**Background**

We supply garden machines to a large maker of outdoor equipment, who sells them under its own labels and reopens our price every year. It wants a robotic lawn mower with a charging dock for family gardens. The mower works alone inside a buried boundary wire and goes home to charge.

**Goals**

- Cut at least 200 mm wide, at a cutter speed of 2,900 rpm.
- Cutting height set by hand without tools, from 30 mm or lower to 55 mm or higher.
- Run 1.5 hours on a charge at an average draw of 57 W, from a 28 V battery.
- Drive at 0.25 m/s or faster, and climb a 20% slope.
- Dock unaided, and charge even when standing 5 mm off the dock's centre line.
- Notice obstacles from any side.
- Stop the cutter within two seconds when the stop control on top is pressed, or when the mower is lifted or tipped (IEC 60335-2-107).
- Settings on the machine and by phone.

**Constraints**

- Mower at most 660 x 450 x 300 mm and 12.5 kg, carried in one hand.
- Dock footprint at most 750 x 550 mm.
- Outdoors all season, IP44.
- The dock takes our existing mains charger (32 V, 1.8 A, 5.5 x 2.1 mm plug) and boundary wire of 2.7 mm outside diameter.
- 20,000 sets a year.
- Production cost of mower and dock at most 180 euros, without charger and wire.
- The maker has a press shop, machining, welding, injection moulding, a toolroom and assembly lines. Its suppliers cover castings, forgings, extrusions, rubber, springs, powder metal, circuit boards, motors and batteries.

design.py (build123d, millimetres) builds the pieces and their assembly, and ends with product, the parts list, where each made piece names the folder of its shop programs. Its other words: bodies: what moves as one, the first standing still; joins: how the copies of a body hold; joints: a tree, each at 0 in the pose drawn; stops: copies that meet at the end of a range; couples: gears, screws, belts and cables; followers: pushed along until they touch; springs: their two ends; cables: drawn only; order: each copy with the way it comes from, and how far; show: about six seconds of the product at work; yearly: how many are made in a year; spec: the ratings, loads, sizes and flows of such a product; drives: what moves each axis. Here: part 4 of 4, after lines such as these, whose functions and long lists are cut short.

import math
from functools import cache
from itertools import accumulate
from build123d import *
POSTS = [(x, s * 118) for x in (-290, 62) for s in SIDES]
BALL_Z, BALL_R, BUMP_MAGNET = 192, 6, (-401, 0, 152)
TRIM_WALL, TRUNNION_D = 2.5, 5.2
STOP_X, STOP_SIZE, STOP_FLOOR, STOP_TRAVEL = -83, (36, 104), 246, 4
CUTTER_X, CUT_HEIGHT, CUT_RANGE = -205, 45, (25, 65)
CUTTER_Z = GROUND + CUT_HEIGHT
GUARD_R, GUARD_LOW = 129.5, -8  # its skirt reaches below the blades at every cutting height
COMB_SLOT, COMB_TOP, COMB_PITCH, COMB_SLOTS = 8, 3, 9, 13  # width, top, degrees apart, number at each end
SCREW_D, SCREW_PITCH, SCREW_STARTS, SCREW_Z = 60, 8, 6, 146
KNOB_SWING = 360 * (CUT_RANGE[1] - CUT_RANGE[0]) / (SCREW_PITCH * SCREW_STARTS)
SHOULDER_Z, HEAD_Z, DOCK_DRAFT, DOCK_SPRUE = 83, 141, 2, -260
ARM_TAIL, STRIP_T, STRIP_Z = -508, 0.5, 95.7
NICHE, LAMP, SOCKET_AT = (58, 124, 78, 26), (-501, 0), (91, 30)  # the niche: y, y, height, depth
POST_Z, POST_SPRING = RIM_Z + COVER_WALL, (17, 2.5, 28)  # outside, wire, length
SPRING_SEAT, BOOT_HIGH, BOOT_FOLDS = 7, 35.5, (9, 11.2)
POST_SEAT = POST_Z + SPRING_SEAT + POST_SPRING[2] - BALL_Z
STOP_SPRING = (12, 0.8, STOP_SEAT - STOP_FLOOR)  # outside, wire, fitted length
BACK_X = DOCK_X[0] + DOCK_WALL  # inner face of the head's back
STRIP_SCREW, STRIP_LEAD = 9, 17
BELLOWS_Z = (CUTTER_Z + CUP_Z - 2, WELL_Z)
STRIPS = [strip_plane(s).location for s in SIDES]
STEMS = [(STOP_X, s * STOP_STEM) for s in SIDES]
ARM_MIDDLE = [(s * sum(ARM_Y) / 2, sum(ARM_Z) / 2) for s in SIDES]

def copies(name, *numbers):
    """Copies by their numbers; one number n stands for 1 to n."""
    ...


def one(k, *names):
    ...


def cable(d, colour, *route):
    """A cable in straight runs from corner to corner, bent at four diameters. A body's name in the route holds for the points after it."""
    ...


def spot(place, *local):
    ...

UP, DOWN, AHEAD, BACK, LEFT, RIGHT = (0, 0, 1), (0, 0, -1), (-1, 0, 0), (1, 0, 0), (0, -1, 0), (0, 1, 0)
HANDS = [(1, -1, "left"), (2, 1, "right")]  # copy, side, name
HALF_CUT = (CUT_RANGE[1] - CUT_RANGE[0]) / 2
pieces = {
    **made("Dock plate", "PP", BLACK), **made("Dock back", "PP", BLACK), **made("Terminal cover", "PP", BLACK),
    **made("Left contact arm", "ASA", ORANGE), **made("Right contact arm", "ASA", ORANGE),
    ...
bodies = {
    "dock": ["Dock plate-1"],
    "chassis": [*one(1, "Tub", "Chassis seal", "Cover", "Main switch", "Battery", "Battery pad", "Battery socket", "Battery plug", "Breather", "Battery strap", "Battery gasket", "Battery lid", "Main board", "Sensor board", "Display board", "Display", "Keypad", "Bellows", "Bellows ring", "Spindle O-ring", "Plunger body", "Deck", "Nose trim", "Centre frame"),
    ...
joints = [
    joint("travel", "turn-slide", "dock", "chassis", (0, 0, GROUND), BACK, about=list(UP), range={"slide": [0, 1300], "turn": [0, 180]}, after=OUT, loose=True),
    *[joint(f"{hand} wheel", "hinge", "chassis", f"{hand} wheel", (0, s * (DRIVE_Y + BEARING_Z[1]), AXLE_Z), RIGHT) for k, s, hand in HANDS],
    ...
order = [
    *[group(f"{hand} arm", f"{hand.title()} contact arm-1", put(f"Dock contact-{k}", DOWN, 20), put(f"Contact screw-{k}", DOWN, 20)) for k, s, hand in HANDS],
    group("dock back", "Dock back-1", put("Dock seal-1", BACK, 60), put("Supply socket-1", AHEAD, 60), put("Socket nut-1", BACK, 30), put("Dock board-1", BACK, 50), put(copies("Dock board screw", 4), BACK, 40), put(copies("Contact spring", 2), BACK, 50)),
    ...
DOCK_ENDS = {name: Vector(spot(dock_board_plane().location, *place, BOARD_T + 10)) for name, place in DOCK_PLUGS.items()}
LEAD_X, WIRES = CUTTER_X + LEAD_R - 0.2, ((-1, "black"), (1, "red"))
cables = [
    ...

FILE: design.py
    *[cable(1.6, colour, f"{hand} contact", spot(STRIPS[k - 1], STRIP_LEAD, 0, -0.9), (-475, s * 111, STRIP_Z - 0.9), (-523, s * 111, STRIP_Z - 0.9), "dock", (-523, s * 111, 83), (-492, s * 111, 83),
            DOCK_ENDS["contacts"] + (17, 1.25 * s, 0), DOCK_ENDS["contacts"] + (0, 1.25 * s, 0)) for (k, s, hand), (_, colour) in zip(HANDS, WIRES)],
    *[cable(1.2, colour, "dock", (LAMP[0], s, HEAD_Z - 8), (LAMP[0], s, 119), (-494, DOCK_ENDS["lamp"].Y + s, 119), DOCK_ENDS["lamp"] + (16, s, 0), DOCK_ENDS["lamp"] + (0, s, -2)) for s, colour in WIRES],
]

product = {
    "name": "Robotic lawn mower with charging dock, outdoor",
    "yearly": 20000,
    "pieces": pieces,
    "bodies": bodies,
    "joins": [
        ["Terminal cover-1", "Dock back-1", "snap"], ["Dock lamp-1", "Dock plate-1", "snap"], ["Main switch-1", "Cover-1", "snap"], ["Display-1", "Display board-1", "solder"],
        ["Dock seal-1", "Dock back-1", "clamp"], ["Plunger body-1", "Cover-1", "press"], *[[name, "Motor cup-1", "press"] for name in copies("Motor sleeve", 4)],
        ["Keypad-1", "Cover-1", "glue"], ["Battery pad-1", "Battery-1", "glue"],  # these two are self-adhesive
        ["Battery socket-1", "Tub-1", "snap"], ["Battery plug-1", "Battery socket-1", "snap"], *[[name, "Cover-1", "snap"] for name in (*copies("Lead socket", 2), "Breather-1")],
        *[[name, "Deck-1", "glue"] for name in copies("Deck magnet", 3)], *[[name, f"{lid} lid-1", "glue"] for name, lid in zip(copies("Lid magnet", 3), ("Front", "Front", "Rear"))],
        *[[f"{a}-{k}", f"{b}-{k}", how] for k in (1, 2) for a, b, how in (("Wheel", "Wheel bush", "overmould"), ("Tyre", "Wheel", "overmould"), ("Wheel face", "Wheel", "snap"), ("Shaft seal", "Axle housing", "press"), ("Caster stem", "Caster fork", "press"),
                                                                         ("Shaft pin", "Wheel shaft", "press"), ("Shaft pin", "Gearmotor output", "press"), ("Lead plug", "Lead socket", "snap"))],
        *[[f"{a}-{n}", f"{b}-{(n + 1) // 2}", "press"] for n in (1, 2, 3, 4) for a, b in (("Bearing outer ring", "Axle housing"), ("Plate stud", "Charging plate"))],
        *[[name, "Tub-1", "press"] for name in copies("Guide rod", 2) + copies("Caster bush", 4)],
        *[[name, "Blade disc-1", "press"] for name in copies("Blade insert", 3)],  # knurled, and pressed in hot
        *[join for k in (1, 2, 3, 4) for join in ([f"Post head-{k}", f"Post socket-{k}", "snap"], [f"Post socket-{k}", "Shell-1", "press"])],
    ],
    "joints": joints,
    "stops": [
        {"joint": "height", "at": -HALF_CUT, "between": ["Height nut-1", "Tub-1"]}, {"joint": "height", "at": HALF_CUT, "between": ["Height nut-1", "Cover-1"]},
        {"joint": "stop", "at": 0, "between": ["Stop washer-1", "Centre frame-1"]}, {"joint": "stop", "at": STOP_TRAVEL, "between": ["Stop button-1", "Centre frame-1"]},
        *[{"joint": f"{lid} lid", "at": 0, "between": [f"{lid.title()} lid-1", "Deck-1"]} for lid in ("front", "rear")],
    ],
    "couples": [{"follows": "height", "drive": "knob", "ratio": -SCREW_PITCH * SCREW_STARTS / 360, "starts": SCREW_STARTS, "between": ["Height nut-1", "Height screw-1"]}],
    "followers": [{"joint": "detent", "between": ["Plunger ball-1", "Height knob-1"], "toward": -1},
                  *[{"joint": f"{hand} contact", "between": [f"Dock contact-{k}", f"Charging plate-{k}"], "toward": 1} for k, s, hand in HANDS],
                  *[{"joint": f"{hand} caster.slide", "between": [f"Caster wheel-{k}", "Dock plate-1"], "toward": -1} for k, s, hand in HANDS]],
    "springs": [
        *[{"copy": f"Contact spring-{k}", "from": ["dock", [BACK_X, *ARM_MIDDLE[k - 1]]], "to": [f"{hand} contact", [ARM_TAIL, *ARM_MIDDLE[k - 1]]]} for k, s, hand in HANDS],
        *[{"copy": f"Stop spring-{k}", "from": ["chassis", [*p, STOP_FLOOR]], "to": ["stop button", [*p, STOP_FLOOR + STOP_SPRING[2]]]} for k, p in enumerate(STEMS, 1)],
        *[{"copy": f"Post spring-{k}", "from": ["chassis", [*p, POST_Z + SPRING_SEAT]], "to": ["shell", [*p, BALL_Z + POST_SEAT]]} for k, p in enumerate(POSTS, 1)],
        *[{"copy": f"Post boot-{k}", "from": ["chassis", [*p, POST_Z + 3]], "to": ["shell", [*p, POST_Z + 3 + BOOT_HIGH]]} for k, p in enumerate(POSTS, 1)],
        {"copy": "Bellows-1", "from": ["chassis", [CUTTER_X, 0, BELLOWS_Z[1]]], "to": ["cutter", [CUTTER_X, 0, BELLOWS_Z[0]]]},
    ],
    "drives": [
        *[{"joint": f"{hand} wheel", "by": one(k, "Wheel gearmotor", "Gearmotor output"), "rated": 2.5, "peak": 5, "speed": 180, "brake": False} for k, s, hand in HANDS],
        {"joint": "disc", "by": ["Cutter motor-1", "Cutter rotor-1"], "rated": 0.2, "peak": 0.5, "speed": 2900 * 6, "brake": False},
    ],
    "cables": cables,
    "order": order,
    "show": [
        {"move": {"front lid": 70, "rear lid": 70}, "seconds": 0.7},
        {"move": {"knob": -KNOB_SWING / 4}, "seconds": 0.6},
        {"move": {"front lid": 0, "rear lid": 0}, "seconds": 0.5},
        {"move": {"travel.slide": 700, "left wheel": 422, "right wheel": 422, "left caster wheel": 1146, "right caster wheel": 1146}, "seconds": 1.6},
        {"move": {"travel.turn": 180, "left wheel": 107, "right wheel": 737, "left caster.turn": 105, "right caster.turn": 72, "disc": 720}, "seconds": 1.4},
        {"move": {"travel.slide": 1300, "left wheel": -255, "right wheel": 375, "left caster.turn": 0, "right caster.turn": 0, "left caster wheel": 164, "right caster wheel": 164, "disc": 3600}, "seconds": 1.6, "steady": True},
        {"move": {"stop": STOP_TRAVEL, "disc": 3800}, "seconds": 0.4},
    ],
    "spec": {"grams": 12680, "size": [None, None, 268], "volts": 28, "watts": 57, "run_hours": 1.5, "ip": 44, "rpm": 2900, "use": "outdoor",
             # Both wheels at their peak drive the guard into a stone; the mower hangs on its handle
             "loads": [{"on": "Guard-1", "newtons": 105, "way": list(BACK), "at": [CUTTER_X - GUARD_R, 0, CUTTER_Z + COMB_TOP + 2]},
                       {"on": "Centre frame-1", "newtons": 107, "way": list(UP), "at": [STOP_X, 10, STOP_FLOOR - TRIM_WALL]}]},
}
